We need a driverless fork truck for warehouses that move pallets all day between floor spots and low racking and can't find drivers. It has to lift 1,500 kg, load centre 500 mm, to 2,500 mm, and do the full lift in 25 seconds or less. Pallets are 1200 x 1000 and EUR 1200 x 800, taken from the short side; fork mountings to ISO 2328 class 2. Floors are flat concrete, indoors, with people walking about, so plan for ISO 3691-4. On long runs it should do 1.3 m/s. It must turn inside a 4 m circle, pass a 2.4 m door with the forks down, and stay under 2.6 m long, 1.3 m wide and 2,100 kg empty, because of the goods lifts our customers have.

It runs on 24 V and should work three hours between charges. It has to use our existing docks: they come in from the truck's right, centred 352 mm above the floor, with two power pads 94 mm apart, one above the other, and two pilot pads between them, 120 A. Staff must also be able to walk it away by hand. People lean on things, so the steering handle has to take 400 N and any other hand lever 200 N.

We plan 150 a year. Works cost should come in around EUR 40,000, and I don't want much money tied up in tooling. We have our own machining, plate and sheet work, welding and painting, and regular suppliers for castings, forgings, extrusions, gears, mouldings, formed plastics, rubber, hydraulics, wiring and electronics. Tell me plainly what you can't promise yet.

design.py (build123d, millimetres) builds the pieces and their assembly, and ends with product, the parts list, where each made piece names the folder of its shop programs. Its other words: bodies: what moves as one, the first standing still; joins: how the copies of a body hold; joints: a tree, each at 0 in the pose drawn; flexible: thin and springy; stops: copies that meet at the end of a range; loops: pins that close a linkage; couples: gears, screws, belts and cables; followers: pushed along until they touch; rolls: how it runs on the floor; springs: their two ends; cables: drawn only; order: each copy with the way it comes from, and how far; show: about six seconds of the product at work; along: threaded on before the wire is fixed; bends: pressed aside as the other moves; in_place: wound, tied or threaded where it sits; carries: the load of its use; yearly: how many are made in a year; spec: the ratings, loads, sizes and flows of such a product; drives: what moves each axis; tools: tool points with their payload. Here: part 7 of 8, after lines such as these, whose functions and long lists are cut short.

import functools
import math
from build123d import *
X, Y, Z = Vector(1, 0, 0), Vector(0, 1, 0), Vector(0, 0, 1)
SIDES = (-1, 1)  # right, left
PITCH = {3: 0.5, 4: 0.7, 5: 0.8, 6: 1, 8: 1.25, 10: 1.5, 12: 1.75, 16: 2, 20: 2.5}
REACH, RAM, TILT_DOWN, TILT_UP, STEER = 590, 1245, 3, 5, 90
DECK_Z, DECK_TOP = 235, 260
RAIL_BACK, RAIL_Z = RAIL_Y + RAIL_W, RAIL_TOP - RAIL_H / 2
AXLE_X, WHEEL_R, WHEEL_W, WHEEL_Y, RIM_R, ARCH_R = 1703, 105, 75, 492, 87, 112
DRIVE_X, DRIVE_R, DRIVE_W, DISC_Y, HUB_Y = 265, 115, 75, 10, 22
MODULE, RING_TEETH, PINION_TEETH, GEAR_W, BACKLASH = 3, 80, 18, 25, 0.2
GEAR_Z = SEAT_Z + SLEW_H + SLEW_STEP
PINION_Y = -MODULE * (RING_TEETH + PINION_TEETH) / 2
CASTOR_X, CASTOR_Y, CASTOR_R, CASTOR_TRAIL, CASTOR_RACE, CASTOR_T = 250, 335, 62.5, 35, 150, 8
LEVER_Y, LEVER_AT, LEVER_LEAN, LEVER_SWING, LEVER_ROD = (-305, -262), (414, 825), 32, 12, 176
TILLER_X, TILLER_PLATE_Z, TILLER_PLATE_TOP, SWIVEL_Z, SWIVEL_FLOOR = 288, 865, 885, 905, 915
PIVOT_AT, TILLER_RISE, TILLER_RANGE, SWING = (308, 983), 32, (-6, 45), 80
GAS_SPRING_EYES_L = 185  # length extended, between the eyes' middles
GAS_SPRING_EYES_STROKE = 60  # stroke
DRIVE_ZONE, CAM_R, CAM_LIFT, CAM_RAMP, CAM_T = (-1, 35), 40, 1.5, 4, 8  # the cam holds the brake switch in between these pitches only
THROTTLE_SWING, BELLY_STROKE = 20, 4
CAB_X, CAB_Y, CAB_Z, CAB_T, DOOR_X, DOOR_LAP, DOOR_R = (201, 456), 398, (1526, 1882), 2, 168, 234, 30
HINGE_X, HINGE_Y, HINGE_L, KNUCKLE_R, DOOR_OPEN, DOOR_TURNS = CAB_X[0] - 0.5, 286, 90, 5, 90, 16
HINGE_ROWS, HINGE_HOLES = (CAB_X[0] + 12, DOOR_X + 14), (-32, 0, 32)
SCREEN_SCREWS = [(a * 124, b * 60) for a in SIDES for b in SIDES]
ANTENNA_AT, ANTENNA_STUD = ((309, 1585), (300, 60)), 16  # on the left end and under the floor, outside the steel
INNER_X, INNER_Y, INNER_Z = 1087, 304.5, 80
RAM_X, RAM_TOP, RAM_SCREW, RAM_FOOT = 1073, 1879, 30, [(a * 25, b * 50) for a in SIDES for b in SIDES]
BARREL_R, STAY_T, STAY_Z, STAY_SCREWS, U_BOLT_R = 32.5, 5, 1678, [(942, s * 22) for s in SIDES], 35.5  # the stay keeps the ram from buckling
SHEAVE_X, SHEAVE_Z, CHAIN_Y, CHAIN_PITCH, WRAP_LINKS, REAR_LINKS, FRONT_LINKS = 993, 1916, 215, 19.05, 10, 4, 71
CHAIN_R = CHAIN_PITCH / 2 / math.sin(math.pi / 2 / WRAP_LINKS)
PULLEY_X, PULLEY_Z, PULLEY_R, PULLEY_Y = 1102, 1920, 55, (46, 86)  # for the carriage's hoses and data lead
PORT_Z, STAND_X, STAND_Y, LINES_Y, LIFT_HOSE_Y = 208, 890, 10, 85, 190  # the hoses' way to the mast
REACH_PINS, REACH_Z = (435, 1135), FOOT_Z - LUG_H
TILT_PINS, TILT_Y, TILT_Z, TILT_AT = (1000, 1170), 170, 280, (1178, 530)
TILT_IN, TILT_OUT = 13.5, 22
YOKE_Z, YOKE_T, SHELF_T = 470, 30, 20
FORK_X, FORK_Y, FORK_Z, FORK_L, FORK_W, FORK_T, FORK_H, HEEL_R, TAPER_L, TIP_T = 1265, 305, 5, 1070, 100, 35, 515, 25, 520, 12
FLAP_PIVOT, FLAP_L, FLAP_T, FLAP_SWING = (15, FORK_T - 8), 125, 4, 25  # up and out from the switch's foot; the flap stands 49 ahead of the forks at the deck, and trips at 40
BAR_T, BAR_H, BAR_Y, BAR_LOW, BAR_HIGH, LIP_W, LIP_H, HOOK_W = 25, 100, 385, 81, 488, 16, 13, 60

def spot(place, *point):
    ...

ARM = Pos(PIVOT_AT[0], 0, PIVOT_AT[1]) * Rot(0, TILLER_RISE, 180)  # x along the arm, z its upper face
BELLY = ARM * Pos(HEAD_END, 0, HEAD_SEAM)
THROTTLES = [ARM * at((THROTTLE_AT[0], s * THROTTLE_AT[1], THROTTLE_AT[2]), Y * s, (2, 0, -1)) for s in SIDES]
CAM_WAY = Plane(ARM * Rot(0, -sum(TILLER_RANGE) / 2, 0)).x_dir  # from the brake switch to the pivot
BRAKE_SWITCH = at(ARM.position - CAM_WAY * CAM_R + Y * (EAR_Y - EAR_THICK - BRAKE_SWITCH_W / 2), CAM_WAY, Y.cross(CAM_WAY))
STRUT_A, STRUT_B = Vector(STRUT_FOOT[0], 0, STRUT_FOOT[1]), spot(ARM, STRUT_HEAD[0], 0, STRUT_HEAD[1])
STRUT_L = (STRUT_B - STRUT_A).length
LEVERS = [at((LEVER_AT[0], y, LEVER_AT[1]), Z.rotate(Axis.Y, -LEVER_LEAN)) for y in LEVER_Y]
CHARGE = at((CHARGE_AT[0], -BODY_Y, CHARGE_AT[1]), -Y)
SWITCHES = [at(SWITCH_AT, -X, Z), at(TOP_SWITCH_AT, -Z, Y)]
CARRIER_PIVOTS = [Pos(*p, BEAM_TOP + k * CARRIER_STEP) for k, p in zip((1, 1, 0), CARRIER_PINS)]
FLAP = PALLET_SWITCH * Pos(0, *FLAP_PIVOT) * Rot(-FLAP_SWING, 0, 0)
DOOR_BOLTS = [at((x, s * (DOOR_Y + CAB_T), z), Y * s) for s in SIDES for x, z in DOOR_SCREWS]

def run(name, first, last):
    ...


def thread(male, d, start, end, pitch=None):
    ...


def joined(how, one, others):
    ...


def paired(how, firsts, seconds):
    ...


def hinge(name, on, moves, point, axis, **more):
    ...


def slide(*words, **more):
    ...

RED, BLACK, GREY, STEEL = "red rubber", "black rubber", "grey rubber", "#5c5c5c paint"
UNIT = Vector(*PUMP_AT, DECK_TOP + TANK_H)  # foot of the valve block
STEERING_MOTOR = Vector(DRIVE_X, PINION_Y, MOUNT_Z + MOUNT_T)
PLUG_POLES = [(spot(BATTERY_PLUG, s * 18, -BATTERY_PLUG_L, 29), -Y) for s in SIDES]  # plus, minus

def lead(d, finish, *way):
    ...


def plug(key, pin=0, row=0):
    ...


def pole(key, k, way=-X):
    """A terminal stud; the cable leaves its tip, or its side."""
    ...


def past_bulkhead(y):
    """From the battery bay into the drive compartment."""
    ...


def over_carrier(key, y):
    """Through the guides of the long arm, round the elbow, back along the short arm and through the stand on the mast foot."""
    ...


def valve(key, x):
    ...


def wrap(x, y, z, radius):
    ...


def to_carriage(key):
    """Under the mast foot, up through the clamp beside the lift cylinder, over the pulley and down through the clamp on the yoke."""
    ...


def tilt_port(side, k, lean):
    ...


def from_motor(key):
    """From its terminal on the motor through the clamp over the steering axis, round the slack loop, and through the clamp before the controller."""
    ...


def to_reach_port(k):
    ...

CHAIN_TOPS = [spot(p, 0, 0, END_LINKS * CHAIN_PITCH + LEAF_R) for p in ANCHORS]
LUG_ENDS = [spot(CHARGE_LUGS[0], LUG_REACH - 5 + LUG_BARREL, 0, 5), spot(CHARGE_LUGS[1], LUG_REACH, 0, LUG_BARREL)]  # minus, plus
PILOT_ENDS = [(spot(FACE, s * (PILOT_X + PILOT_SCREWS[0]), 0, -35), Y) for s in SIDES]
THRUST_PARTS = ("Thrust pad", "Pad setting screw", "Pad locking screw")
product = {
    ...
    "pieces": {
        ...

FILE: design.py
        "Case hinge leaf": {"bought": "torque hinge 90 long, 8 N m, with a stop at 90 degrees, tapped M5", "material": "steel", "finish": "#4a4a4a paint", "grams": 70, "threads": [thread(False, 5, (HINGE_ROWS[0] - HINGE_X, y, -CAB_T), (HINGE_ROWS[0] - HINGE_X, y, -CAB_T - 3)) for y in HINGE_HOLES]},
        "Door hinge leaf": {"bought": "torque hinge 90 long, 8 N m, with a stop at 90 degrees, tapped M5", "material": "steel", "finish": "#4a4a4a paint", "grams": 65, "threads": [thread(False, 5, (HINGE_ROWS[1] - HINGE_X, y, -CAB_T), (HINGE_ROWS[1] - HINGE_X, y, -CAB_T - 3)) for y in HINGE_HOLES]},
        "Hinge screw": {"bought": "ISO7380 M5x6", "finish": "blackened steel"},
        "Door seal": {"folder": "door_seal", "material": "foam", "finish": "black rubber"},
        "Door screw": {"bought": "ISO7380 M5x12", "finish": "blackened steel"},
        "Touch screen": {"bought": "10 inch touch panel 24 V 10 W, Ethernet", "material": "ABS", "finish": "#303030 plastic", "grams": 900, "threads": [thread(False, 4, (x, y, 0), (x, y, 5.5)) for x, y in SCREEN_SCREWS]},
        "Screen glass": {"bought": "10 inch touch panel 24 V 10 W, Ethernet", "material": "glass", "finish": "#e8e8e8 plastic", "grams": 110},
        "Screen screw": {"bought": "ISO4762 M4x6"},
        "Mode selector": {"bought": "selector switch 22 mm, 24 V 3 A", "material": "PA6", "finish": "#666666 plastic", "grams": 40, "threads": [thread(True, 22, (0, 0, 0), (0, 0, -16), 1)]},
        "Reset button": {"bought": "push button 22 mm, 24 V 3 A", "material": "aluminium", "finish": "aluminium", "grams": 40, "threads": [thread(True, 22, (0, 0, 0), (0, 0, -16), 1)]},
        "USB socket": {"bought": "USB panel socket 22 mm", "material": "PA6", "finish": "#444444 plastic", "grams": 20, "threads": [thread(True, 22, (0, 0, 0), (0, 0, -16), 1)]},
        "Key switch": {"bought": "key switch 22 mm, 24 V 10 A", "material": "zinc", "finish": "#666666 paint", "grams": 70, "threads": [thread(True, 22, (0, 0, 0), (0, 0, -16), 1)]},

        "Stop button": {"bought": "emergency stop button 22 mm, two break contacts 24 V 3 A", "material": "PA6", "finish": "red plastic", "grams": 50, "threads": [thread(True, 22, (0, 0, 0), (0, 0, -16), 1)]},
        "Service plug": {"bought": "Ethernet panel socket 22 mm with cap", "material": "PA6", "finish": "#555555 plastic", "grams": 30, "threads": [thread(True, 22, (0, 0, 0), (0, 0, -16), 1)]},
        "Tower bracket": {"folder": "tower_bracket", "material": "steel DC01", "finish": "#4a4a4a paint"},
        "Tower nut": {"bought": "CLINCH M5"},
        "Tower screw": {"bought": "ISO4762 M5x8"},
        "Tower grommet": {"bought": "rubber edge grommet for a 10.5 mm hole, 2 mm wall", "material": "rubber NBR", "finish": "black rubber", "grams": 0.5},
        "Signal tower": {"bought": "signal tower 24 V 3 W, three colours", "material": "ABS", "finish": "#d8d8d8 plastic", "grams": 110, "threads": [thread(True, 22, (0, 0, 0), (0, 0, -16), 1)]},
        "Signal tower lens": {"bought": "signal tower 24 V 3 W, three colours", "material": "PC", "finish": "#10d010 plastic", "grams": 40},
        "Panel nut": {"bought": "panel nut M22 x 1", "material": "PA6", "finish": "black plastic", "grams": 2, "threads": [thread(False, 22, (0, 0, 0), (0, 0, 5), 1)]},
        "Loudspeaker": {"bought": "voice alarm 24 V 5 W", "material": "ABS", "finish": "#9a9a9a plastic", "grams": 120, "threads": [thread(False, 4, (s * 34, s * 34, 0), (s * 34, s * 34, 9)) for s in SIDES]},
        "Loudspeaker screw": {"bought": "ISO4762 M4x10"},
        "Antenna": {"bought": "Wi-Fi puck antenna 2.4 and 5 GHz, 50 ohm, on an M16 x 1.5 stud, with 1 m of coaxial lead", "material": "PC", "finish": "black plastic", "grams": 70, "threads": [thread(True, ANTENNA_STUD, (0, 0, 0), (0, 0, -12), 1.5)]},
        "Antenna nut": {"bought": "panel nut M16 x 1.5", "material": "brass", "finish": "nickel", "grams": 5, "threads": [thread(False, ANTENNA_STUD, (0, 0, 0), (0, 0, 4), 1.5)]},
        "Lidar bracket": {"folder": "lidar_bracket", "material": "steel DC01", "finish": "#4a4a4a paint"},
        "Lidar hood": {"folder": "lidar_hood", "material": "steel DC01", "finish": "#4a4a4a paint"},
        "Lidar bracket screw": {"bought": "ISO7380 M6x12"},
        "Lidar grommet": {"bought": "rubber edge grommet for a 14 mm hole, 15 mm wall", "material": "rubber NBR", "finish": "black rubber", "grams": 2},
        "Corner lidar": {"bought": "2D safety lidar 270 degrees, 24 V 4 W", "material": "aluminium", "finish": "#2f8fe0 paint", "grams": 200, "threads": [thread(False, 4, (0, s * 16, 0), (0, s * 16, -9)) for s in SIDES]},
        "Corner lidar optic": {"bought": "2D safety lidar 270 degrees, 24 V 4 W", "material": "PC", "finish": "#282828 plastic", "grams": 50},
        "Lidar screw": {"bought": "ISO7380 M4x12", "finish": "blackened steel"},
        "Charge housing": {"folder": "charge_housing", "material": "mild steel S235", "finish": "#3a3a3a paint"},
        "Charge insulator": {"folder": "charge_insulator", "material": "phenolic laminate", "finish": "#303030 plastic"},
        "Charge block spacer": {"bought": "steel spacer 6.4 x 12 x 80", "material": "steel", "finish": "zinc steel", "grams": 51},
        "Charge block washer": {"bought": "ISO7089 M6"},
        "Charge block screw": {"bought": "ISO4762 M6x100"},
        "Charge contact": {"folder": "charge_contact", "material": "copper", "finish": "#ff9114 copper"},
        "Pilot contact": {"folder": "pilot_contact", "material": "copper", "finish": "#ff9114 copper"},
        "Contact screw": {"bought": "slotted countersunk screw ISO 2009 M8 x 25", "material": "brass", "finish": "brass", "grams": 12, "threads": [thread(True, 8, (0, 0, -5), (0, 0, -25))]},
        "Contact terminal screw": {"bought": "ISO10642 M10x45", "finish": "brass"},
        "Contact sleeve": {"folder": "contact_sleeve", "material": "copper", "finish": "copper"},
        "Straight cable lug": {"bought": "tubular cable lug 35 mm2 for M10, tinned", "material": "copper", "finish": "tin", "grams": 22},
        "Angled cable lug": {"bought": "tubular cable lug 35 mm2 for M10, 90 degrees, tinned", "material": "copper", "finish": "tin", "grams": 24},
        "Contact spring washer": {"bought": "conical spring washer DIN 6796 for M10, pressed flat", "material": "stainless steel", "finish": "steel", "grams": 6},
        "Contact terminal nut": {"bought": "ISO4032 M10", "finish": "brass"},
        "Pilot screw": {"bought": "ISO10642 M4x20", "finish": "brass"},
        "Pilot terminal screw": {"bought": "ISO10642 M6x35", "finish": "brass"},
        "Pilot terminal nut": {"bought": "ISO4035 M6", "finish": "brass"},
        "Outer web": {"folder": "outer_web", "material": "structural steel S355", "finish": "#757575 paint"},
        "Inner web": {"folder": "inner_web", "material": "structural steel S355", "finish": "#757575 paint"},
        "Mast flange": {"folder": "mast_flange", "material": "structural steel S355", "finish": "#757575 paint"},
        "Switch flange": {"folder": "switch_flange", "material": "structural steel S355", "finish": "#757575 paint"},
        "Right tie flange": {"folder": "right_tie_flange", "material": "structural steel S355", "finish": "#757575 paint"},
        "Left tie flange": {"folder": "left_tie_flange", "material": "structural steel S355", "finish": "#757575 paint"},
        "Reach cheek": {"folder": "reach_cheek", "material": "structural steel S355", "finish": "#757575 paint"},
        "Mast foot": {"folder": "mast_foot", "material": "structural steel S355", "finish": "#757575 paint"},
        "Reach beam": {"folder": "reach_beam", "material": "structural steel S355", "finish": "#757575 paint"},
        "Right mast ear": {"folder": "right_mast_ear", "material": "mild steel S235", "finish": "#757575 paint"},
        "Left mast ear": {"folder": "left_mast_ear", "material": "mild steel S235", "finish": "#757575 paint"},
        "Outer tie": {"folder": "outer_tie", "material": "structural steel S355", "finish": "#757575 paint"},
        "Crosshead": {"folder": "crosshead", "material": "structural steel S355", "finish": "#757575 paint"},
        "Sheave lug": {"folder": "sheave_lug", "material": "structural steel S355", "finish": "#757575 paint"},
        "Hose stand": {"folder": "hose_stand", "material": "mild steel S235", "finish": "#757575 paint"},
        "Hose guide": {"folder": "hose_guide", "material": "acetal (POM)", "finish": "black plastic"},
        "Hose guide screw": {"bought": "ISO7380 M4x16"},
        "Carrier lug": {"folder": "carrier_lug", "material": "mild steel S235", "finish": "#757575 paint"},
        "Long carrier arm": {"folder": "long_carrier_arm", "material": "aluminium 6061-T6", "finish": "aluminium"},
        "Short carrier arm": {"folder": "short_carrier_arm", "material": "aluminium 6061-T6", "finish": "aluminium"},
        "Carrier bush": {"bought": "wrapped plain bush 12 x 14 x 20, PTFE-lined", "material": "bronze", "finish": "bronze", "grams": 6},
        "Carrier washer": {"bought": "small washer 13 x 20 x 2, ISO 7092", "material": "steel", "finish": "zinc steel", "grams": 3},
        "Carrier screw": {"bought": "shoulder screw 12 x 25, M10, ISO 7379, 12.9", "material": "alloy steel 12.9", "finish": "blackened steel", "grams": 45, "threads": [thread(True, 10, (0, 0, -3), (0, 0, -16))]},
        "Guide post": {"folder": "guide_post", "material": "aluminium 5052-H32", "finish": "aluminium"},
        "Guide post screw": {"bought": "ISO4762 M6x20"},
        "Foot grommet": {"bought": "rubber edge grommet for a 44 mm hole, 30 mm wall", "material": "rubber NBR", "finish": "black rubber", "grams": 9},
        "Pulley lug": {"folder": "pulley_lug", "material": "structural steel S355", "finish": "#757575 paint"},
        "Hose pulley": {"folder": "hose_pulley", "material": "acetal (POM)", "finish": "white plastic"},
        "Pulley screw": {"bought": "shoulder screw 12 x 40, M10, ISO 7379, 12.9", "material": "alloy steel 12.9", "finish": "blackened steel", "grams": 58, "threads": [thread(True, 10, (0, 0, -3), (0, 0, -16))]},
        "Line keeper": {"bought": "shoulder screw 12 x 40, M10, ISO 7379, 12.9", "material": "alloy steel 12.9", "finish": "blackened steel", "grams": 58, "threads": [thread(True, 10, (0, 0, -3), (0, 0, -16))]},
        "Inner tie": {"folder": "inner_tie", "material": "structural steel S355", "finish": "#757575 paint"},
        "Inner tie screw": {"bought": "ISO4762 M10x35"},
        "Pad shim": {"folder": "pad_shim", "material": "steel DC01", "finish": "zinc steel"},
        "Side pad": {"folder": "side_pad", "material": "phosphor bronze", "finish": "bronze"},
        "Side pad screw": {"bought": "ISO10642 M6x16"},
        "Reach stud": {"folder": "reach_stud", "material": "structural steel S355", "finish": "#757575 paint"},
        "Mast stud": {"folder": "mast_stud", "material": "structural steel S355", "finish": "#757575 paint"},
        "Sheave stud": {"folder": "sheave_stud", "material": "structural steel S355", "finish": "#757575 paint"},
        "Top stud": {"folder": "top_stud", "material": "alloy steel 42CrMo4", "finish": "blackened steel"},
        "Reach roller": {"bought": "track roller on cylindrical rollers 35 x 99.5 x 33, sealed, static 70 kN", "material": "bearing steel", "finish": "steel", "grams": 1600},
        "Stud shim": {"folder": "stud_shim", "material": "steel DC01", "finish": "zinc steel"},
        "Thrust pad": {"folder": "thrust_pad", "material": "phosphor bronze", "finish": "bronze"},
        "Pad setting screw": {"bought": "ISO4026 M12x20"},
        "Pad locking screw": {"bought": "ISO4026 M12x12"},
        "Mast roller": {"bought": "mast roller on cylindrical rollers 35 x 79.5 x 19, sealed, static 34 kN", "material": "bearing steel", "finish": "steel", "grams": 530},
        "Top stud screw": {"bought": "ISO4762 M20x40"},
        "Sheave": {"folder": "sheave", "material": "steel C45", "finish": "#757575 paint"},
        "Sheave bearing outer ring": {"bought": "double-row ball bearing 3207-2RS, 35 x 72 x 27, static 35.5 kN", "material": "bearing steel", "finish": "steel", "grams": 310},
        "Sheave bearing inner ring": {"bought": "double-row ball bearing 3207-2RS, 35 x 72 x 27, static 35.5 kN", "material": "bearing steel", "finish": "steel", "grams": 130},
        "Sheave circlip": {"bought": "internal circlip DIN 472 72 x 2.5", "material": "spring steel", "finish": "blackened steel", "grams": 18},
        "Stud circlip": {"bought": "external circlip DIN 471 35 x 1.5", "material": "spring steel", "finish": "blackened steel", "grams": 6},
        "Lift barrel": {"bought": "hydraulic lift cylinder 55/35 x 1245, single-acting, 180 bar, with burst valve", "material": "steel", "finish": "#757575 paint", "grams": 15000},
        "Lift ram": {"bought": "hydraulic lift cylinder 55/35 x 1245, single-acting, 180 bar, with burst valve", "material": "steel", "finish": "chrome", "grams": 14500},
        "Barrel screw": {"bought": "ISO4762 M10x30"},
        "Ram screw": {"bought": "ISO4762 M8x30"},
        "Barrel stay": {"folder": "barrel_stay", "material": "structural steel S355", "finish": "#757575 paint"},
        "Stay screw": {"bought": "ISO4762 M8x16"},
        "U-bolt": {"bought": "U-bolt M6 for 65 mm tube", "material": "steel", "finish": "zinc steel", "grams": 46, "threads": [thread(True, 6, (-48, s * U_BOLT_R, 0), (-22, s * U_BOLT_R, 0)) for s in SIDES]},
        "U-bolt nut": {"bought": "ISO7040 M6"},
        "Chain end": {"bought": "end links of a leaf chain AL644, 19.05 pitch, 85 links, 70 kN", "material": "steel", "finish": "#5c5c5c paint", "grams": 110},
        "Chain anchor": {"bought": "leaf chain anchor bolt M16 x 220 for AL644", "material": "steel", "finish": "#757575 paint", "grams": 380, "threads": [thread(True, 16, (0, 0, -220), (0, 0, -40))]},
        "Anchor sleeve": {"folder": "anchor_sleeve", "material": "mild steel S235", "finish": "#757575 paint"},
        "Anchor nut": {"bought": "ISO4032 M16", "finish": "#757575 paint"},
        "Switch guard": {"folder": "switch_guard", "material": "mild steel S235", "finish": "#757575 paint"},
        "Guard screw": {"bought": "ISO7380 M5x12"},
        "Limit switch": {"bought": "limit switch 24 V 1 A, spring return, with a choice of rotary lever or spring rod", "material": "zinc", "finish": "#6a6a6a paint", "grams": 90},
        "Mast switch lever": {"bought": "limit switch 24 V 1 A, spring return, with a choice of rotary lever or spring rod", "material": "spring steel", "finish": "steel", "grams": 2},
        "Height switch lever": {"bought": "limit switch 24 V 1 A, spring return, with a choice of rotary lever or spring rod", "material": "spring steel", "finish": "steel", "grams": 3, "flexible": True},
        "Limit switch screw": {"bought": "ISO4762 M4x25"},
        "Draw-wire encoder": {"bought": "draw-wire encoder 3 m, 24 V, two channels, CANopen Safety", "material": "aluminium", "finish": "aluminium", "grams": 550},
        "Encoder screw": {"bought": "ISO4762 M5x12"},
        "Wire eye": {"bought": "eye screw M5 for a draw wire", "material": "stainless steel", "finish": "steel", "grams": 6, "threads": [thread(True, 5, (0, 0, 0), (0, 0, -9))]},
        "Reach barrel": {"bought": "hydraulic cylinder 40/25 x 590, double-acting, eyes for 20 mm pins, 180 bar", "material": "steel", "finish": "black paint", "grams": 4400},
        "Reach rod": {"bought": "hydraulic cylinder 40/25 x 590, double-acting, eyes for 20 mm pins, 180 bar", "material": "steel", "finish": "chrome", "grams": 2700},
        "Clevis lug": {"folder": "clevis_lug", "material": "structural steel S355", "finish": "#757575 paint"},
        "Clevis pin": {"folder": "clevis_pin", "material": "alloy steel 42CrMo4", "finish": "blackened steel"},
        "Pin circlip": {"bought": "external circlip DIN 471 20 x 1.2", "material": "spring steel", "finish": "blackened steel", "grams": 2},
        "Carriage plate": {"folder": "carriage_plate", "material": "structural steel S355", "finish": "#757575 paint"},
        "Chain yoke": {"folder": "chain_yoke", "material": "structural steel S355", "finish": "#757575 paint"},
        "Line clamp": {"folder": "line_clamp", "material": "aluminium 6061-T6", "finish": "aluminium"},
        "Line clamp screw": {"bought": "ISO7380 M6x30"},
        "Clamp post": {"folder": "clamp_post", "material": "mild steel S235", "finish": "zinc steel"},
        "Clamp post screw": {"bought": "ISO4762 M8x20"},
        "Clamp nut plate": {"folder": "clamp_nut_plate", "material": "mild steel S235", "finish": "zinc steel"},
        "Tilt shelf": {"folder": "tilt_shelf", "material": "structural steel S355", "finish": "#757575 paint"},
        "Tilt barrel": {"bought": "hydraulic cylinder 50/30 x 35.5, double-acting, with load-holding valve, 180 bar", "material": "steel", "finish": "black paint", "grams": 1600},
        "Tilt rod": {"bought": "hydraulic cylinder 50/30 x 35.5, double-acting, with load-holding valve, 180 bar", "material": "steel", "finish": "chrome", "grams": 1000},
        "Tilt upright": {"folder": "tilt_upright", "material": "structural steel S355", "finish": "#757575 paint"},
        "Tilt bush": {"bought": "wrapped plain bush 25 x 28 x 20, PTFE-lined", "material": "bronze", "finish": "bronze", "grams": 19},
        "Tilt shaft": {"folder": "tilt_shaft", "material": "alloy steel 42CrMo4", "finish": "blackened steel"},
        "Shaft circlip": {"bought": "external circlip DIN 471 25 x 1.2", "material": "spring steel", "finish": "blackened steel", "grams": 2},
        "Upper fork bar": {"folder": "upper_fork_bar", "material": "structural steel S355", "finish": "#757575 paint"},
        "Lower fork bar": {"folder": "lower_fork_bar", "material": "structural steel S355", "finish": "#757575 paint"},
        "Tilt bar": {"folder": "tilt_bar", "material": "structural steel S355", "finish": "#757575 paint"},
        "Pallet camera": {"bought": "3D pallet camera 24 V 5 W, Ethernet", "material": "aluminium", "finish": "#282828 plastic", "grams": 180},
        "Camera screw": {"bought": "ISO4762 M5x16"},
        "Inclinometer": {"bought": "inclinometer 24 V, +-10 degrees, 0.1 degree, 4 to 20 mA", "material": "aluminium", "finish": "#282828 plastic", "grams": 110},
        "Fork input module": {"bought": "safe input module 24 V 2 W with two Ethernet ports", "material": "PBT", "finish": "#282828 plastic", "grams": 110},
        "Fork unit screw": {"bought": "ISO4762 M5x12"},
        "Pallet switch": {"bought": "pallet switch 24 V 1 A with a hinged, sprung flap that trips it after 4 degrees", "material": "aluminium", "finish": "#757575 paint", "grams": 220},
        "Pallet flap": {"bought": "pallet switch 24 V 1 A with a hinged, sprung flap that trips it after 4 degrees", "material": "steel", "finish": "#757575 paint", "grams": 260},
        "Pallet switch screw": {"bought": "ISO4762 M5x12"},
        "Fork": {"bought": "forged sensor fork arm ISO 2328 class 2A, 1070 x 100 x 35, with a closed cable duct, 900 kg at 500 mm, proof-tested to ISO 2330", "material": "alloy steel 42CrMo4", "finish": "#757575 paint", "grams": 38300, "threads": [thread(False, 10, (-FORK_T - 9, 0, BAR_LOW - 17 - FORK_Z), (-FORK_T - 9, 0, BAR_LOW - 1 - FORK_Z))]},
        "Fork strip": {"bought": "forged sensor fork arm ISO 2328 class 2A, 1070 x 100 x 35, with a closed cable duct, 900 kg at 500 mm, proof-tested to ISO 2330", "material": "steel", "finish": "#757575 paint", "grams": 200},
        "Tip sensor": {"bought": "fork-tip distance sensor 24 V 1 W, 1 m range", "material": "PBT", "finish": "black plastic", "grams": 15},
        "Fork lock screw": {"bought": "ISO4026 M10x16"},
        "Right end post": {"folder": "right_end_post", "material": "structural steel S355", "finish": "#757575 paint"},
        "Left end post": {"folder": "left_end_post", "material": "structural steel S355", "finish": "#757575 paint"},
        "Top bar": {"folder": "top_bar", "material": "mild steel S235", "finish": "#757575 paint"},
        "Stop lug": {"folder": "stop_lug", "material": "structural steel S355", "finish": "#757575 paint"},
        "End post screw": {"bought": "ISO10642 M12x45"},
        "Backrest hoop": {"folder": "backrest_hoop", "material": "mild steel S235", "finish": "#757575 paint"},
        "Backrest rail": {"folder": "backrest_rail", "material": "mild steel S235", "finish": "#757575 paint"},
        "Backrest bar": {"folder": "backrest_bar", "material": "mild steel S235", "finish": "#757575 paint"},
        "Backrest bracket": {"folder": "backrest_bracket", "material": "mild steel S235", "finish": "#757575 paint"},
        "Backrest washer": {"bought": "ISO7089 M12"},
        "Backrest bolt": {"bought": "ISO4017 M12x35"},
    },
    "bodies": {
        "frame": ["Right side plate-1"],
        "right load wheel": ["Wheel hub-1", "Tyre-1", "Wheel bearing outer ring-1", "Wheel bearing outer ring-2", "Hub cap-1", *run("Hub cap screw", 1, 3)],
        "left load wheel": ["Wheel hub-2", "Tyre-2", "Wheel bearing outer ring-3", "Wheel bearing outer ring-4", "Hub cap-2", *run("Hub cap screw", 4, 6)],
        "steering": ["Slewing inner ring-1", "Drive gearbox-1", "Traction motor-1", "Traction brake-1", "Traction encoder-1", "Ring gear-1",
            *run("Ring gear screw", 1, 8), *[f"Lead clamp{part}-{k}" for part in ("", " spacer", " screw") for k in (1, 2)]],
        "drive wheel": ["Drive hub-1", "Drive wheel-1", *run("Wheel bolt", 1, 5)],
        "pinion": ["Steering shaft-1", "Steering pinion-1", "Pinion washer-1", "Pinion screw-1"],
        "right castor": ["Castor fork-1"],
        "left castor": ["Castor fork-2"],
        "right castor wheel": ["Castor wheel-1"],
        "left castor wheel": ["Castor wheel-2"],
        "right lever": ["Lever hub-1", "Lever rod-1", "Lever knob-1"],
        "left lever": ["Lever hub-2", "Lever rod-2", "Lever knob-2"],
        "swivel": ["Tiller spindle-1", "Spindle circlip-1", "Stop peg-1", "Angle sensor rotor-1", "Swivel base-1", "Swivel rim-1", "Swivel ear-1", "Switch ear-1",
            "Strut lug-1", "Strut lug-2", "Swivel screw-1", "Swivel screw-2", "Tiller pin-1", "Pivot cap-1", "Pivot cap-2", "Pivot screw-1", "Pivot screw-2",
            "Strut pin-1", *run("Arm stop pin", 1, 4), "Brake switch-1", "Brake switch screw-1", "Brake switch screw-2"],
        "brake plunger": ["Brake switch plunger-1"],
        "tiller": ["Strut lug-3", "Strut lug-4", "Tiller arm-1", "Nut bar-1", "Lower head shell-1", "Upper head shell-1", "Head screw-1", "Head screw-2",
            *run("Shell screw", 1, 6), *run("Head key", 1, 6), *run("Key nut", 1, 6), "Throttle body-1", "Throttle body-2", "Belly stem-1", "Strut pin-2", "Tiller cam-1"],
        "left throttle": ["Throttle butterfly-1"],
        "right throttle": ["Throttle butterfly-2"],
        "belly switch": ["Belly switch-1"],
        "door": ["Cabinet door-1", "Door lap-1", "Door lap-2", "Door cap-1", "Hinge cap-1", "Door hinge leaf-1", "Door hinge leaf-2", *run("Hinge screw", 7, 12), "Touch screen-1", "Screen glass-1",
            *run("Screen screw", 1, 4), "Mode selector-1", "Reset button-1", "USB socket-1", "Key switch-1", *run("Panel nut", 1, 4)],
        **{f"door screw {k}": [f"Door screw-{k}"] for k in range(1, 5)},
        "long carrier": ["Long carrier arm-1", "Carrier bush-1", "Carrier bush-2", "Guide post-1", "Guide post-2", *run("Guide post screw", 1, 4), *run("Hose guide", 7, 10),
            *run("Hose guide screw", 13, 20)],
        "short carrier": ["Short carrier arm-1", "Carrier bush-3", "Carrier screw-2", "Carrier washer-3", "Carrier washer-4", "Guide post-3", "Guide post screw-5",
            "Guide post screw-6", *run("Hose guide", 11, 12), *run("Hose guide screw", 21, 24)],
        "strut tube": ["Gas spring tube-1"],
        "strut rod": ["Gas spring rod-1"],
        "reach base": ["Outer web-1", "Outer web-2", *run("Mast flange", 1, 3), "Switch flange-1", "Reach cheek-1", "Reach cheek-2", "Mast foot-1", "Reach beam-1",
            "Right mast ear-1", "Left mast ear-1", "Outer tie-1", "Hose stand-1", "Hose guide-3", "Hose guide-4", *run("Hose guide screw", 5, 8), *run("Foot grommet", 1, 3), *run("Pad shim", 1, 4),
            *run("Side pad", 1, 4), *run("Side pad screw", 1, 8), *run("Reach stud", 1, 4), "Top stud-1", "Top stud-2", *run("Reach roller", 1, 4), "Stud shim-1",
            "Stud shim-2", "Thrust pad-7", "Thrust pad-8", "Mast roller-7", "Mast roller-8", "Top stud screw-1", "Top stud screw-2", "Lift barrel-1", *run("Barrel screw", 1, 4), "Barrel stay-1",
            "Stay screw-1", "Stay screw-2", "U-bolt-1", "U-bolt nut-1", "U-bolt nut-2", "Chain end-1", "Chain end-2", "Chain anchor-1", "Chain anchor-2",
            "Anchor sleeve-1", "Anchor sleeve-2", "Anchor nut-1", "Anchor nut-2", "Anchor nut-5", "Anchor nut-6", "Anchor nut-9", "Anchor nut-10", "Switch guard-1",
            "Guard screw-1", "Guard screw-2", "Limit switch-1", "Limit switch-2", "Height switch lever-1", *run("Limit switch screw", 1, 4), "Draw-wire encoder-1",
            "Encoder screw-1", "Encoder screw-2", "Clevis lug-1", "Clevis lug-2", "Clevis pin-2", "Pin circlip-2", "Wire eye-2", "Carrier screw-3", "Carrier washer-5", "Carrier washer-6",
            "Line clamp-3", "Line clamp-4", "Line clamp screw-3", "Line clamp screw-4", "Clamp post-1", "Clamp post screw-1", "Clamp post screw-2", "Clamp nut plate-1"],
        "inner mast": ["Inner web-1", "Inner web-2", "Mast flange-4", "Mast flange-5", "Right tie flange-1", "Left tie flange-1", "Crosshead-1", "Sheave lug-1", "Sheave lug-2",
            "Pulley lug-1", "Pulley screw-1", "Inner tie-1", *run("Inner tie screw", 1, 4), "Mast stud-1", "Mast stud-2", "Sheave stud-1", "Sheave stud-2",
            "Mast roller-1", "Mast roller-2", "Sheave bearing inner ring-1", "Sheave bearing inner ring-2", "Stud circlip-1",
            "Stud circlip-2", "Lift ram-1", *run("Ram screw", 1, 4), "Line keeper-1", "Line keeper-2", *[f"{name}-{k}" for name in THRUST_PARTS for k in (1, 2)]],
        "hose pulley": ["Hose pulley-1"],
        "carriage": [*run("Mast stud", 3, 6), *[copy for name in THRUST_PARTS for copy in run(name, 3, 6)], *run("Mast roller", 3, 6), "Chain end-3", "Chain end-4", "Chain anchor-3", "Chain anchor-4",
            "Anchor nut-3", "Anchor nut-4", "Anchor nut-7", "Anchor nut-8", "Anchor nut-11", "Anchor nut-12", *run("Clevis lug", 3, 6), "Clevis pin-3", "Clevis pin-4",
            "Pin circlip-3", "Pin circlip-4", "Carriage plate-1", "Carriage plate-2", "Chain yoke-1", "Tilt shelf-1", "Tilt shaft-1", "Shaft circlip-1",
            "Shaft circlip-2", "Line clamp-1", "Line clamp-2", "Line clamp screw-1", "Line clamp screw-2", "Wire eye-1"],
        "right sheave": ["Sheave-1", "Sheave bearing outer ring-1", "Sheave circlip-1"],
        "left sheave": ["Sheave-2", "Sheave bearing outer ring-2", "Sheave circlip-2"],
        "mast switch": ["Mast switch lever-1"],
        "reach barrel": ["Reach barrel-1"],
        "reach rod": ["Reach rod-1"],
        "fork frame": [*run("Clevis lug", 7, 10), "Clevis pin-5", "Clevis pin-6", "Pin circlip-5", "Pin circlip-6", "Tilt upright-1", "Tilt upright-2", "Tilt bush-1",
            "Tilt bush-2", "Upper fork bar-1", "Lower fork bar-1", "Tilt bar-1", "Pallet camera-1", "Camera screw-1", "Camera screw-2", "Fork-1", "Fork-2", "Fork strip-1", "Fork strip-2", "Tip sensor-1",
            "Tip sensor-2", "Fork lock screw-1", "Fork lock screw-2", "Right end post-1", "Left end post-1", "Top bar-1", "Stop lug-1",
            "Stop lug-2", *run("End post screw", 1, 4), "Backrest hoop-1", "Backrest rail-1", *run("Backrest bar", 1, 6), "Backrest bracket-1", "Backrest bracket-2",
            *run("Backrest washer", 1, 4), *run("Backrest bolt", 1, 4), "Inclinometer-1", "Fork input module-1", *run("Fork unit screw", 1, 4), "Pallet switch-1", "Pallet switch screw-1", "Pallet switch screw-2"],
        "pallet flap": ["Pallet flap-1"],
        "right tilt barrel": ["Tilt barrel-1"],
        "left tilt barrel": ["Tilt barrel-2"],
        "right tilt rod": ["Tilt rod-1"],
        "left tilt rod": ["Tilt rod-2"],
    },
    "joins": [
        # Chassis, gantry, masts and carriage are MAG fillet welds; the cabinet and the sheet brackets are TIG welded.
        # The mast rails' eight long seams are full-penetration K-butt welds (spray arc, roots fused, tested by ultrasound), milled flush with the tracks.
        # Screws in steel and aluminium go in with medium-strength thread locker, but for those of the covers and the door.
        *joined("weld", ["Right side plate-1"], ["Rear bulkhead-1", "Front bulkhead-1", "Drive deck-1", "Lid ledge-1", "Reach rail-1", "Leg floor-1", "Right leg cover-1", "Post-1"]),
        *joined("weld", ["Left side plate-1"], ["Rear bulkhead-1", "Front bulkhead-1", "Drive deck-1", "Lid ledge-2", "Reach rail-2", "Leg floor-2", "Left leg cover-1", "Post-2"]),
        *joined("weld", ["Drive deck-1"], ["Rear bulkhead-1", "Skirt plate-1", "Reach lug-1", "Reach lug-2"]),
        *joined("weld", ["Front bulkhead-1"], ["Reach rail-1", "Reach rail-2", "Carrier lug-1"]), *joined("weld", ["Rear bulkhead-1"], ["Reach lug-1", "Reach lug-2"]),
        *joined("weld", ["Bumper plate-1"], ["Edge rail-1"]),
        *paired("weld", ["Reach rail-1", "Reach rail-2"], ["Leg floor-1", "Leg floor-2"]), *paired("weld", ["Reach rail-1", "Reach rail-2"], ["Axle plate-1", "Axle plate-2"]), *paired("weld", ["Reach rail-1", "Reach rail-2"], ["Leg strip-1", "Leg strip-2"]),
        *paired("weld", ["Axle plate-1", "Axle plate-2"], ["Stub axle-1", "Stub axle-2"]),
        *[pair for other in (["Leg floor-1", "Leg floor-2"], ["Leg strip-1", "Leg strip-2"], ["Leg end-1", "Leg end-2"], ["Right leg nose-1", "Left leg nose-1"]) for pair in paired("weld", ["Right leg cover-1", "Left leg cover-1"], other)],
        *joined("weld", ["Crossbar-1"], ["Post-1", "Post-2", "Sensor tray-1"]), *joined("weld", ["Cabinet rail-1"], ["Post-1", "Post-2"]), *paired("weld", ["Post-1", "Post-2"], ["Cabinet bracket-1", "Cabinet bracket-2"]),
        *joined("weld", ["Sensor tray-1"], ["Sensor apron-1", "Sensor apron-2"]),
        *joined("weld", ["Cabinet shell-1"], ["Right cabinet end-1", "Left cabinet end-1", "Mounting plate-1"]), *joined("weld", ["Cabinet door-1"], ["Door cap-1", "Hinge cap-1", "Door lap-1", "Door lap-2"]),
        *joined("weld", ["Outer web-1"], ["Mast flange-1", "Switch flange-1"]), *joined("weld", ["Outer web-2"], ["Mast flange-2", "Mast flange-3"]),
        *paired("weld", ["Inner web-1", "Inner web-2"], ["Mast flange-4", "Mast flange-5"]), *paired("weld", ["Inner web-1", "Inner web-2"], ["Right tie flange-1", "Left tie flange-1"]),
        *joined("weld", ["Reach cheek-1"], ["Mast flange-1", "Switch flange-1", "Mast foot-1", "Reach beam-1"]), *joined("weld", ["Reach cheek-2"], ["Mast flange-2", "Mast flange-3", "Mast foot-1", "Reach beam-1"]),
        *joined("weld", ["Mast foot-1"], ["Reach beam-1", "Hose stand-1", "Clevis lug-1", "Clevis lug-2"]),
        *joined("weld", ["Right mast ear-1"], ["Mast flange-1", "Switch flange-1", "Outer tie-1"]), *joined("weld", ["Left mast ear-1"], ["Mast flange-2", "Mast flange-3", "Outer tie-1"]),
        *joined("weld", ["Crosshead-1"], ["Right tie flange-1", "Left tie flange-1", "Sheave lug-1", "Sheave lug-2", "Pulley lug-1"]), *paired("weld", ["Right tie flange-1", "Left tie flange-1"], ["Sheave lug-1", "Sheave lug-2"]),
        *joined("weld", ["Chain yoke-1"], ["Carriage plate-1", "Carriage plate-2"]), *joined("weld", ["Tilt shelf-1"], ["Carriage plate-1", "Carriage plate-2", *run("Clevis lug", 3, 6)]),
        *joined("weld", ["Upper fork bar-1"], ["Tilt upright-1", "Tilt upright-2"]), *joined("weld", ["Lower fork bar-1"], ["Tilt upright-1", "Tilt upright-2"]), *joined("weld", ["Tilt bar-1"], ["Tilt upright-1", "Tilt upright-2", *run("Clevis lug", 7, 10)]),
        *joined("weld", ["Top bar-1"], ["Right end post-1", "Left end post-1", "Stop lug-1", "Stop lug-2"]),
        *joined("weld", ["Backrest hoop-1"], ["Backrest rail-1", *run("Backrest bar", 1, 6), "Backrest bracket-1", "Backrest bracket-2"]), *joined("weld", ["Backrest rail-1"], [*run("Backrest bar", 1, 6), "Backrest bracket-1", "Backrest bracket-2"]),
        *paired("glue", ["Wheel hub-1", "Wheel hub-2"], ["Tyre-1", "Tyre-2"]), *paired("press", ["Wheel hub-1", "Wheel hub-1", "Wheel hub-2", "Wheel hub-2"], run("Wheel bearing outer ring", 1, 4)),
        *paired("weld", ["Reach cheek-1", "Reach cheek-1", "Reach cheek-2", "Reach cheek-2"], run("Reach stud", 1, 4)), *paired("weld", ["Inner web-1", "Inner web-2", "Carriage plate-1", "Carriage plate-1", "Carriage plate-2", "Carriage plate-2"], run("Mast stud", 1, 6)), *paired("weld", ["Sheave lug-1", "Sheave lug-2"], ["Sheave stud-1", "Sheave stud-2"]),
        *paired("press", [*run("Reach stud", 1, 4), *run("Mast stud", 1, 6), "Top stud-1", "Top stud-2"], [*run("Reach roller", 1, 4), *run("Mast roller", 1, 8)]),
        *paired("press", ["Sheave-1", "Sheave-2"], ["Sheave bearing outer ring-1", "Sheave bearing outer ring-2"]), *paired("press", ["Sheave stud-1", "Sheave stud-2"], ["Sheave bearing inner ring-1", "Sheave bearing inner ring-2"]),
        *paired("press", ["Tilt upright-1", "Tilt upright-2"], ["Tilt bush-1", "Tilt bush-2"]), *joined("press", ["Tiller plate-1"], ["Spindle bush-1"]),
        *paired("press", ["Right cabinet end-1", "Right cabinet end-1", "Left cabinet end-1", "Left cabinet end-1"], run("Door nut", 1, 4)), *paired("press", ["Hood bracket-1", "Hood bracket-2"], ["Hood nut-1", "Hood nut-2"]),
        *paired("press", ["Sensor apron-1", "Sensor apron-1", "Sensor apron-2", "Sensor apron-2"], run("Sensor lid nut", 1, 4)), *joined("press", ["Mounting plate-1"], run("Unit nut", 1, 8)), *joined("press", ["Tower bracket-1"], ["Tower nut-1", "Tower nut-2"]),
        *joined("weld", ["Swivel base-1"], ["Swivel rim-1", "Swivel ear-1", "Switch ear-1", "Strut lug-1", "Strut lug-2"]), *joined("weld", ["Tiller arm-1"], ["Strut lug-3", "Strut lug-4", "Tiller cam-1"]),
        *paired("press", ["Strut lug-1", "Strut lug-3", "Swivel ear-1", "Switch ear-1", "Swivel ear-1", "Switch ear-1"], ["Strut pin-1", "Strut pin-2", *run("Arm stop pin", 1, 4)]), *joined("press", ["Tiller spindle-1"], ["Stop peg-1"]),
        *joined("glue", ["Tiller spindle-1"], ["Angle sensor rotor-1"]),  # retaining compound
        *paired("snap", [*run("Clevis pin", 1, 6), "Tiller spindle-1", "Sheave-1", "Sheave-2"], [*run("Pin circlip", 1, 6), "Spindle circlip-1", "Sheave circlip-1", "Sheave circlip-2"]),
        *paired("snap", ["Sheave stud-1", "Sheave stud-2", "Tilt shaft-1", "Tilt shaft-1"], ["Stud circlip-1", "Stud circlip-2", "Shaft circlip-1", "Shaft circlip-2"]),
        *joined("glue", ["Upper head shell-1"], ["Throttle body-1", "Throttle body-2"]), *paired("glue", ["Fork-1", "Fork-2"], ["Tip sensor-1", "Tip sensor-2"]),
        *paired("glue", ["Right cabinet end-1", "Left cabinet end-1"], ["Door seal-1", "Door seal-2"]),
        *paired("glue", ["Right tiller pod-1", "Left tiller pod-1"], ["Pod side-1", "Pod side-2"]), *joined("glue", ["Hood-1"], [*run("Hatch nut", 1, 4), "Hood foot-1", "Hood foot-2"]), *joined("glue", ["Rear panel-1"], ["Rear shield-1"]),
        *joined("glue", ["Touch strip-1"], ["Bumper plate-1", "Edge rail-1"]),
        *joined("glue", ["Touch screen-1"], ["Screen glass-1"]), *joined("crimp", ["Limit switch-2"], ["Height switch lever-1"]),  # as they are bought
        *paired("press", ["Long carrier arm-1", "Long carrier arm-1", "Short carrier arm-1"], run("Carrier bush", 1, 3)),
        *joined("press", ["Battery-1"], ["Battery plug-1"]),  # its spring contacts grip it; it is pulled by hand
        *joined("rests", ["Battery lid-1"], ["Lid ledge-1", "Lid ledge-2"]),
        *joined("snap", ["Drive deck-1"], run("Deck grommet", 1, 3)), *joined("snap", ["Mast foot-1"], run("Foot grommet", 1, 3)), *paired("snap", ["Right side plate-1", "Left side plate-1"], ["Lidar grommet-1", "Lidar grommet-2"]),
        *paired("snap", ["Rear bulkhead-1", "Right side plate-1", "Post-2", "Cabinet rail-1", "Left cabinet end-1", "Skirt plate-1"],
                ["Power grommet-1", "Charge grommet-1", "Post grommet-1", "Cabinet grommet-1", "Tower grommet-1", "Skirt plug-1"]),
        *paired("linked", run("Chain end", 1, 4), run("Chain anchor", 1, 4)),
    ],
    "joints": [
        hinge("steer", "frame", "steering", (DRIVE_X, 0, DECK_TOP), Z, range=[-STEER, STEER]),
        hinge("traction", "steering", "drive wheel", (DRIVE_X, 0, DRIVE_R), Y),
        hinge("pinion", "frame", "pinion", (DRIVE_X, PINION_Y, GEAR_Z), Z),
        slide("reach", "frame", "reach base", (REACH_PINS[1], 0, RAIL_Z), X, range=[0, REACH]),
        # The ram's stroke; the chains double it, and the forks' top goes from 40 to 2530: 30 in hand for what the load takes off.
        slide("lift", "reach base", "inner mast", (RAM_X, 0, RAM_TOP), Z, range=[0, RAM]),
        slide("fork lift", "inner mast", "carriage", (INNER_X, 0, YOKE_Z), Z, range=[0, RAM]),
        hinge("hose pulley", "inner mast", "hose pulley", (PULLEY_X, sum(PULLEY_Y) / 2, PULLEY_Z), Y),
        hinge("carrier", "frame", "long carrier", CARRIER_PIVOTS[0].position, Z),
        hinge("carrier elbow", "long carrier", "short carrier", CARRIER_PIVOTS[1].position, Z),
        hinge("mast switch", "reach base", "mast switch", spot(SWITCHES[0], 32, 0, 22), X, range=[0, 60]),
        hinge("reach barrel", "frame", "reach barrel", (REACH_PINS[0], 0, REACH_Z), Y),
        slide("reach rod", "reach barrel", "reach rod", (REACH_PINS[1], 0, REACH_Z), X, range=[0, REACH]),
        hinge("tilt", "carriage", "fork frame", (TILT_AT[0], 0, TILT_AT[1]), -Y, range=[-TILT_DOWN, TILT_UP], after={"lift": 100}),  # clear of the floor
        *[joint for s, side in zip(SIDES, ("right", "left")) for joint in (
            hinge(f"{side} tilt barrel", "carriage", f"{side} tilt barrel", (TILT_PINS[0], s * TILT_Y, TILT_Z), Y),
            slide(f"{side} tilt rod", f"{side} tilt barrel", f"{side} tilt rod", (TILT_PINS[1], s * TILT_Y, TILT_Z), X, range=[-TILT_IN, TILT_OUT]),
            hinge(f"{side} sheave", "inner mast", f"{side} sheave", (SHEAVE_X, s * CHAIN_Y, SHEAVE_Z), Y),
            hinge(f"{side} load wheel", "frame", f"{side} load wheel", (AXLE_X, s * (WHEEL_Y + WHEEL_W / 2), WHEEL_R), Y),
            hinge(f"{side} castor", "frame", f"{side} castor", (CASTOR_X, s * CASTOR_Y, CASTOR_RACE), Z),
            hinge(f"{side} castor wheel", f"{side} castor", f"{side} castor wheel", (CASTOR_X - CASTOR_TRAIL, s * CASTOR_Y, CASTOR_R), Y))],
        *[hinge(f"{side} lever", "frame", f"{side} lever", place.position, Y, range=[-LEVER_SWING, LEVER_SWING], holds_by=[f"Lever sensor-{k}", f"Lever hub-{k}"])
          for k, side, place in zip((1, 2), ("right", "left"), LEVERS)],
        *[hinge(f"{side} throttle", "tiller", f"{side} throttle", place.position, Y, range=[-THROTTLE_SWING, THROTTLE_SWING], holds_by=[f"Throttle body-{k}", f"Throttle butterfly-{k}"])
          for k, side, place in zip((1, 2), ("left", "right"), THROTTLES)],
        slide("belly switch", "tiller", "belly switch", BELLY.position, -Plane(ARM).x_dir, range=[0, BELLY_STROKE], holds_by=["Belly stem-1", "Belly switch-1"]),
        hinge("pallet flap", "fork frame", "pallet flap", FLAP.position, Y, range=[0, FLAP_SWING], holds_by=["Pallet switch-1", "Pallet flap-1"]),
        slide("brake plunger", "swivel", "brake plunger", BRAKE_SWITCH.position, CAM_WAY, range=[-1, CAM_LIFT]),
        *[{**hinge(f"door screw {k}", "frame", f"door screw {k}", place.position, Plane(place).z_dir, range=[0, 360 * DOOR_TURNS], comes_out=True), "type": "screw", "pitch": PITCH[5]}
          for k, place in enumerate(DOOR_BOLTS, 1)],
        hinge("door", "frame", "door", (HINGE_X, 0, CAB_Z[1]), Y, range=[0, DOOR_OPEN], after={f"door screw {k}": 360 * DOOR_TURNS for k in range(1, 5)},
              holds_by=["Case hinge leaf-1", "Door hinge leaf-1"]),  # 2 x 8 N m hold the 6.5 kg door at any angle
        hinge("tiller swing", "frame", "swivel", (TILLER_X, 0, TILLER_PLATE_TOP), Z, range=[-SWING, SWING]),
        hinge("tiller pitch", "swivel", "tiller", (PIVOT_AT[0], 0, PIVOT_AT[1]), Y, range=list(TILLER_RANGE), holds_by="hand"),  # let go, the gas spring raises it
        hinge("strut foot", "swivel", "strut tube", STRUT_A, Y),
        slide("strut", "strut tube", "strut rod", STRUT_B, (STRUT_B - STRUT_A).normalized(), range=[GAS_SPRING_EYES_L - STRUT_L - k * GAS_SPRING_EYES_STROKE for k in (1, 0)]),
    ],
    "loops": [
        *[{"between": [f"{side} tilt rod", "fork frame"], "at": [TILT_PINS[1], s * TILT_Y, TILT_Z], "axis": Y} for s, side in zip(SIDES, ("right", "left"))],
        {"between": ["reach rod", "reach base"], "at": [REACH_PINS[1], 0, REACH_Z], "axis": Y},
        {"between": ["strut rod", "tiller"], "at": STRUT_B, "axis": Y},
        {"between": ["short carrier", "reach base"], "at": CARRIER_PIVOTS[2].position, "axis": Z},
    ],
    "springs": [{"copy": "Gas spring tube-1", "from": ["swivel", STRUT_A], "to": ["tiller", STRUT_B]}],
    # Both limit switches prove the lift's draw wire, one by the inner mast and one by the carriage: they trip as the forks pass about 1500.
    "followers": [{"joint": "mast switch", "between": ["Mast switch lever-1", "Inner tie-1"], "toward": -1},
                  {"joint": "brake plunger", "between": ["Brake switch plunger-1", "Tiller cam-1"], "toward": 1}],
    "bends": [["Height switch lever-1", "Tilt shelf-1"]],
    "stops": [
        *[{"joint": "reach", "at": end, "between": ["Reach rod-1", "Reach barrel-1"]} for end in (0, REACH)],
        *[{"joint": "lift", "at": end, "between": ["Lift ram-1", "Lift barrel-1"]} for end in (0, RAM)],
        *[{"joint": "tiller pitch", "at": end, "between": ["Tiller arm-1", f"Arm stop pin-{k}"]} for end, k in zip(TILLER_RANGE, (1, 3))],
        *[{"joint": "tiller swing", "at": s * SWING, "between": ["Stop peg-1", "Tiller plate-1"]} for s in SIDES],
        {"joint": "door", "at": DOOR_OPEN, "between": ["Door hinge leaf-1", "Cabinet shell-1"]},
    ],
    "couples": [
        {"follows": "pinion", "drive": "steer", "ratio": -RING_TEETH / PINION_TEETH, "between": ["Steering pinion-1", "Ring gear-1"]},
        {"follows": "fork lift", "drive": "lift", "ratio": 1, "cable": True},  # the two lift chains
    ],

    "drives": [
        {"joint": "traction", "by": ["Drive gearbox-1", "Drive hub-1"], "rated": 160, "peak": 480, "speed": 750, "brake": True},
        {"joint": "steer", "by": ["Steering motor-1", "Steering shaft-1"], "rated": 240, "peak": 480, "speed": 60},
        # Lift: rated at 160 bar, peak at the 180 bar relief. Reach (pulling) and tilt (both cylinders): 120 bar, and the 130 bar port reliefs.
        {"joint": "reach", "by": ["Reach barrel-1", "Reach rod-1"], "rated": 9200, "peak": 9950, "speed": 100, "brake": True},
        {"joint": "lift", "by": ["Lift barrel-1", "Lift ram-1"], "rated": 38000, "peak": 42700, "speed": 60, "brake": True},
        {"joint": "tilt", "by": ["Tilt barrel-1", "Tilt rod-1"], "rated": 11780, "peak": 12760, "speed": 2, "brake": True},
    ],
    "tools": [{"on": "Fork-1", "at": [FORK_X + 500, 0, FORK_Z + FORK_T], "payload_kg": 1500}],
    "carries": [{"on": ["Fork-1", "Fork-2"], "newtons": 14700}],
    "rolls": {"along": [1, 0, 0], "driven_by": "traction", "wheels": [["traction", "Drive wheel-1"], ["right load wheel", "Tyre-1"], ["left load wheel", "Tyre-2"],
                                                                     ["right castor wheel", "Castor wheel-1"], ["left castor wheel", "Castor wheel-2"]]},
    # Rails. Power: battery, 24 V, with its own 400 A fuse; the battery plug, which parts both poles by hand; the 250 A fuse and two main
    #   contactors in series; the traction and pump controllers (all 70 mm2), and through a 50 A fuse the steering controller (6 mm2).
    #   The controllers share a limit of 250 A lasting and 450 A for 20 s.
    #   Charging: contacts, 120 A, through the charging contactor and its 160 A fuse; it closes only while the pilot contacts touch (35 mm2).
    #   Control: 15 A fuse, key switch, converter (24 V, 10 A), interface board; from there computer, safety controller, switch, lamps.
    #   Logic: a switched core comes back from the key switch to the fuse holder and feeds the three controllers, 3 A. From it they charge
    #   their links before the contactors close, and it keeps them and their encoders awake during a stop.
    # Traction controller: motor (3 x 35 mm2, 250 A peak), brake (1.5 A) and encoder, all fine-stranded through the slack loop; tiller keys, throttles and belly switch.
    # Steering controller: motor (4 x 6 mm2, 50 A peak), its encoder, the tiller's angle sensor; the battery's CAN lead.
    # Pump controller: pump motor (2 x 35 mm2, 200 A), five valves (one 8-core lead), two levers, the fan (0.5 A); the lift and reach draw wires join its CAN bus.
    # Safety controller: two stop buttons, touch strip, both corner lidars, reset, mode. Its outputs A and B each hold a force-guided relay of
    #   the board, and each relay one main contactor. The relays' break contacts and the contactors' mirror contacts are read back in series
    #   before each start. Over Ethernet it gives the computer the mode, the warning fields and the speed limit.
    # Safety module, on the safety bus and the drives' CAN bus: the second channels of the traction and steering encoders, both draw wires,
    #   both limit switches, the lift's pressure sensor, the tiller's brake switch; a two-channel torque-off lead to each controller.
    #   The lift's draw wire ends on the carriage. If the forks stand still while the valve is open, or on the way down the pressure falls under 10 bar
    #   (inner mast alone 5, with the empty carriage 21), the chains are going slack: it shuts the lowering valve and bars reach and travel.
    #   A stop takes the torque off and opens both contactors: the valves close and the spring brake falls in.
    #   Manual: only the tiller drives, and only while its cam holds the brake switch in. Automatic: only the computer, and a lowered tiller stops it.
    #   The lidars' fields follow speed and steering angle. Forks first, or with the forks over 500, the speed is held to 0.3 m/s;
    #   with the mast reached out, to 0.1 m/s.
    # Fork input module, over Ethernet to the safety controller and the computer: both tip sensors, the pallet switch, the inclinometer that
    #   closes the tilt's loop; the pallet camera is on its second port.
    # Network switch: computer, safety controller, touch panel, navigation lidar, fork input module and service socket, with their 24 V in the same lead;
    #   its Wi-Fi client has two antennas outside the cabinet, each on a coaxial lead.
    # Computer: signal tower, loudspeaker, USB socket. Interface board: three warning lamps.
    "cables": [
        *[lead(14, STEEL, "reach base", rear + Y * y, rear + Y * y + Z * 3, *wrap(SHEAVE_X, rear.Y + y, SHEAVE_Z, CHAIN_R), front + Y * y) for rear, front in zip(CHAIN_TOPS, CHAIN_TOPS[2:]) for y in (-6, 6)],
        # Thermoplastic hoses to SAE 100R18, 210 bar: lift DN8 (least bend R50), tilt and reach DN5 (R30); their crimped fittings are left off
        lead(16, BLACK, *valve("lift", 390), *over_carrier("lift", LIFT_HOSE_Y), (STAND_X, LIFT_HOSE_Y, REACH_Z), (RAM_X, LIFT_HOSE_Y, REACH_Z), (RAM_X, LIFT_HOSE_Y, PORT_Z), (RAM_X, 58, PORT_Z)),
        lead(10, BLACK, *valve("tilt out", 405), *to_carriage("tilt out"), (1165, 55, 440), (1130, 75, 390), tilt_port(1, 0, Z)),
        lead(10, BLACK, *valve("tilt in", 420), *to_carriage("tilt in"), (1165, 70, 440), (1165, 125, 375), tilt_port(1, 1, Z)),
        lead(10, BLACK, "carriage", tilt_port(1, 1, -Y), (1135, 60, 330), (1135, -60, 330), tilt_port(-1, 1, Y)),  # both pass in front of the lift cylinder
        lead(10, BLACK, "carriage", tilt_port(1, 0, -Y), (1085, 105, 295), (1130, 55, 295), (1130, -55, 295), (1085, -105, 295), tilt_port(-1, 0, Y)),
        lead(10, BLACK, (UNIT + (55, -50, 18), -Y), (405, 185, 535), *to_reach_port(0)),
        lead(10, BLACK, (UNIT + (75, -50, 42), -Y), (425, 190, 535), *to_reach_port(1)),
        # Power: battery plug, fuse, both main contactors, controllers, motors.
        lead(16, RED, PLUG_POLES[0], *past_bulkhead(48), pole("fuse", 0, Z)),
        lead(16, BLACK, PLUG_POLES[1], (505, 65, 890), *past_bulkhead(-48), (385, -125, 820), pole("traction", 3, Z)),
        lead(16, RED, pole("fuse", 1, Y), (455, 225, 610), (410, 175, 560), pole("main", 1, Y)),
        lead(16, RED, pole("main", 0, -Y), (420, 30, 375), (400, 175, 275), pole("second", 1, Y)),
        lead(16, RED, pole("second", 0, -Y), (400, 0, 445), (365, -125, 555), pole("pump", 3, Z)),
        lead(16, RED, pole("pump", 3), (290, -230, 535), pole("traction", 4)),
        lead(16, BLACK, pole("traction", 3), (285, -255, 540), pole("pump", 2)),
        *[lead(12, BLACK, *from_motor(phase), pole("traction", k)[0]) for k, phase in enumerate("UVW")],
        lead(12, RED, pole("pump", 1), (345, -120, 740), (265, 200, 725), (UNIT + (-45, -18, 180), -X)),
        lead(12, BLACK, pole("pump", 0), (345, -195, 730), (230, 290, 730), (UNIT + (-45, 18, 180), -X)),
        lead(7, RED, pole("second", 0), (350, 120, 490), (365, 145, 565), pole("branch", 1)),
        lead(7, RED, pole("branch", 0, -Y), (425, -15, 745), pole("steering", 2, Z)),
        lead(5, BLACK, pole("pump", 2), (350, -90, 555), (400, 45, 615), plug("fuse", 0)),
        lead(7, BLACK, pole("traction", 3, Z), (395, -225, 700), (405, -160, 750), pole("steering", 0, Z)),
        lead(10, BLACK, pole("steering", 1), (370, -140, 625), (265, -355, 540), (STEERING_MOTOR + (0, -40, 190), -Y)),
        # Charging, 35 mm2, with the two pilot leads.
        lead(12, RED, LUG_ENDS[1], LUG_ENDS[1] + Y * 125, (570, -315, 830), (555, -185, 880), *past_bulkhead(28), (405, 60, 780), (390, 145, 675), pole("charge", 1, Z)),
        lead(12, RED, pole("charge", 0, Z), (340, 40, 845), pole("fuse", 1, Z)),
        lead(12, BLACK, LUG_ENDS[0], LUG_ENDS[0] + Z * 46, LUG_ENDS[0] + Z * 46 + Y * 150, (655, -325, 830), (PLUG_POLES[1][0] + X * 14, -Y)),
        lead(4, GREY, PILOT_ENDS[0], spot(CHARGE, -10, 14, 20), spot(CHARGE, -10, 14, -35), (630, -320, 830), *past_bulkhead(-10), (370, 30, 710), plug("charge", -1)),
        lead(4, GREY, PILOT_ENDS[1], spot(CHARGE, 16, 20, 20), spot(CHARGE, 16, 20, -35), (670, -315, 820), *past_bulkhead(0), (365, 75, 610), plug("charge")),
        # Brake, encoders, valves and the CAN bus in the body.
        lead(6, GREY, *from_motor("brake"), (405, -305, 660), (365, -275, 620), plug("traction", 3)),
        lead(6, GREY, *from_motor("encoder"), (400, -340, 670), (365, -295, 615), plug("traction", 2)),
        lead(6, GREY, plug("steering", -1), (345, -105, 620), (STEERING_MOTOR + (0, 0, 250), Z)),
        lead(8, GREY, plug("pump", 4), (365, 140, 490), (225, 210, 520), (UNIT + (-100, -32, 30), -X)),
        lead(6, GREY, plug("traction", -3), (365, -335, 465), (335, -330, 385), plug("pump", -4)),
        lead(6, GREY, plug("traction", 1), (330, -280, 560), (335, -190, 595), (370, -115, 640), plug("steering", -2)),
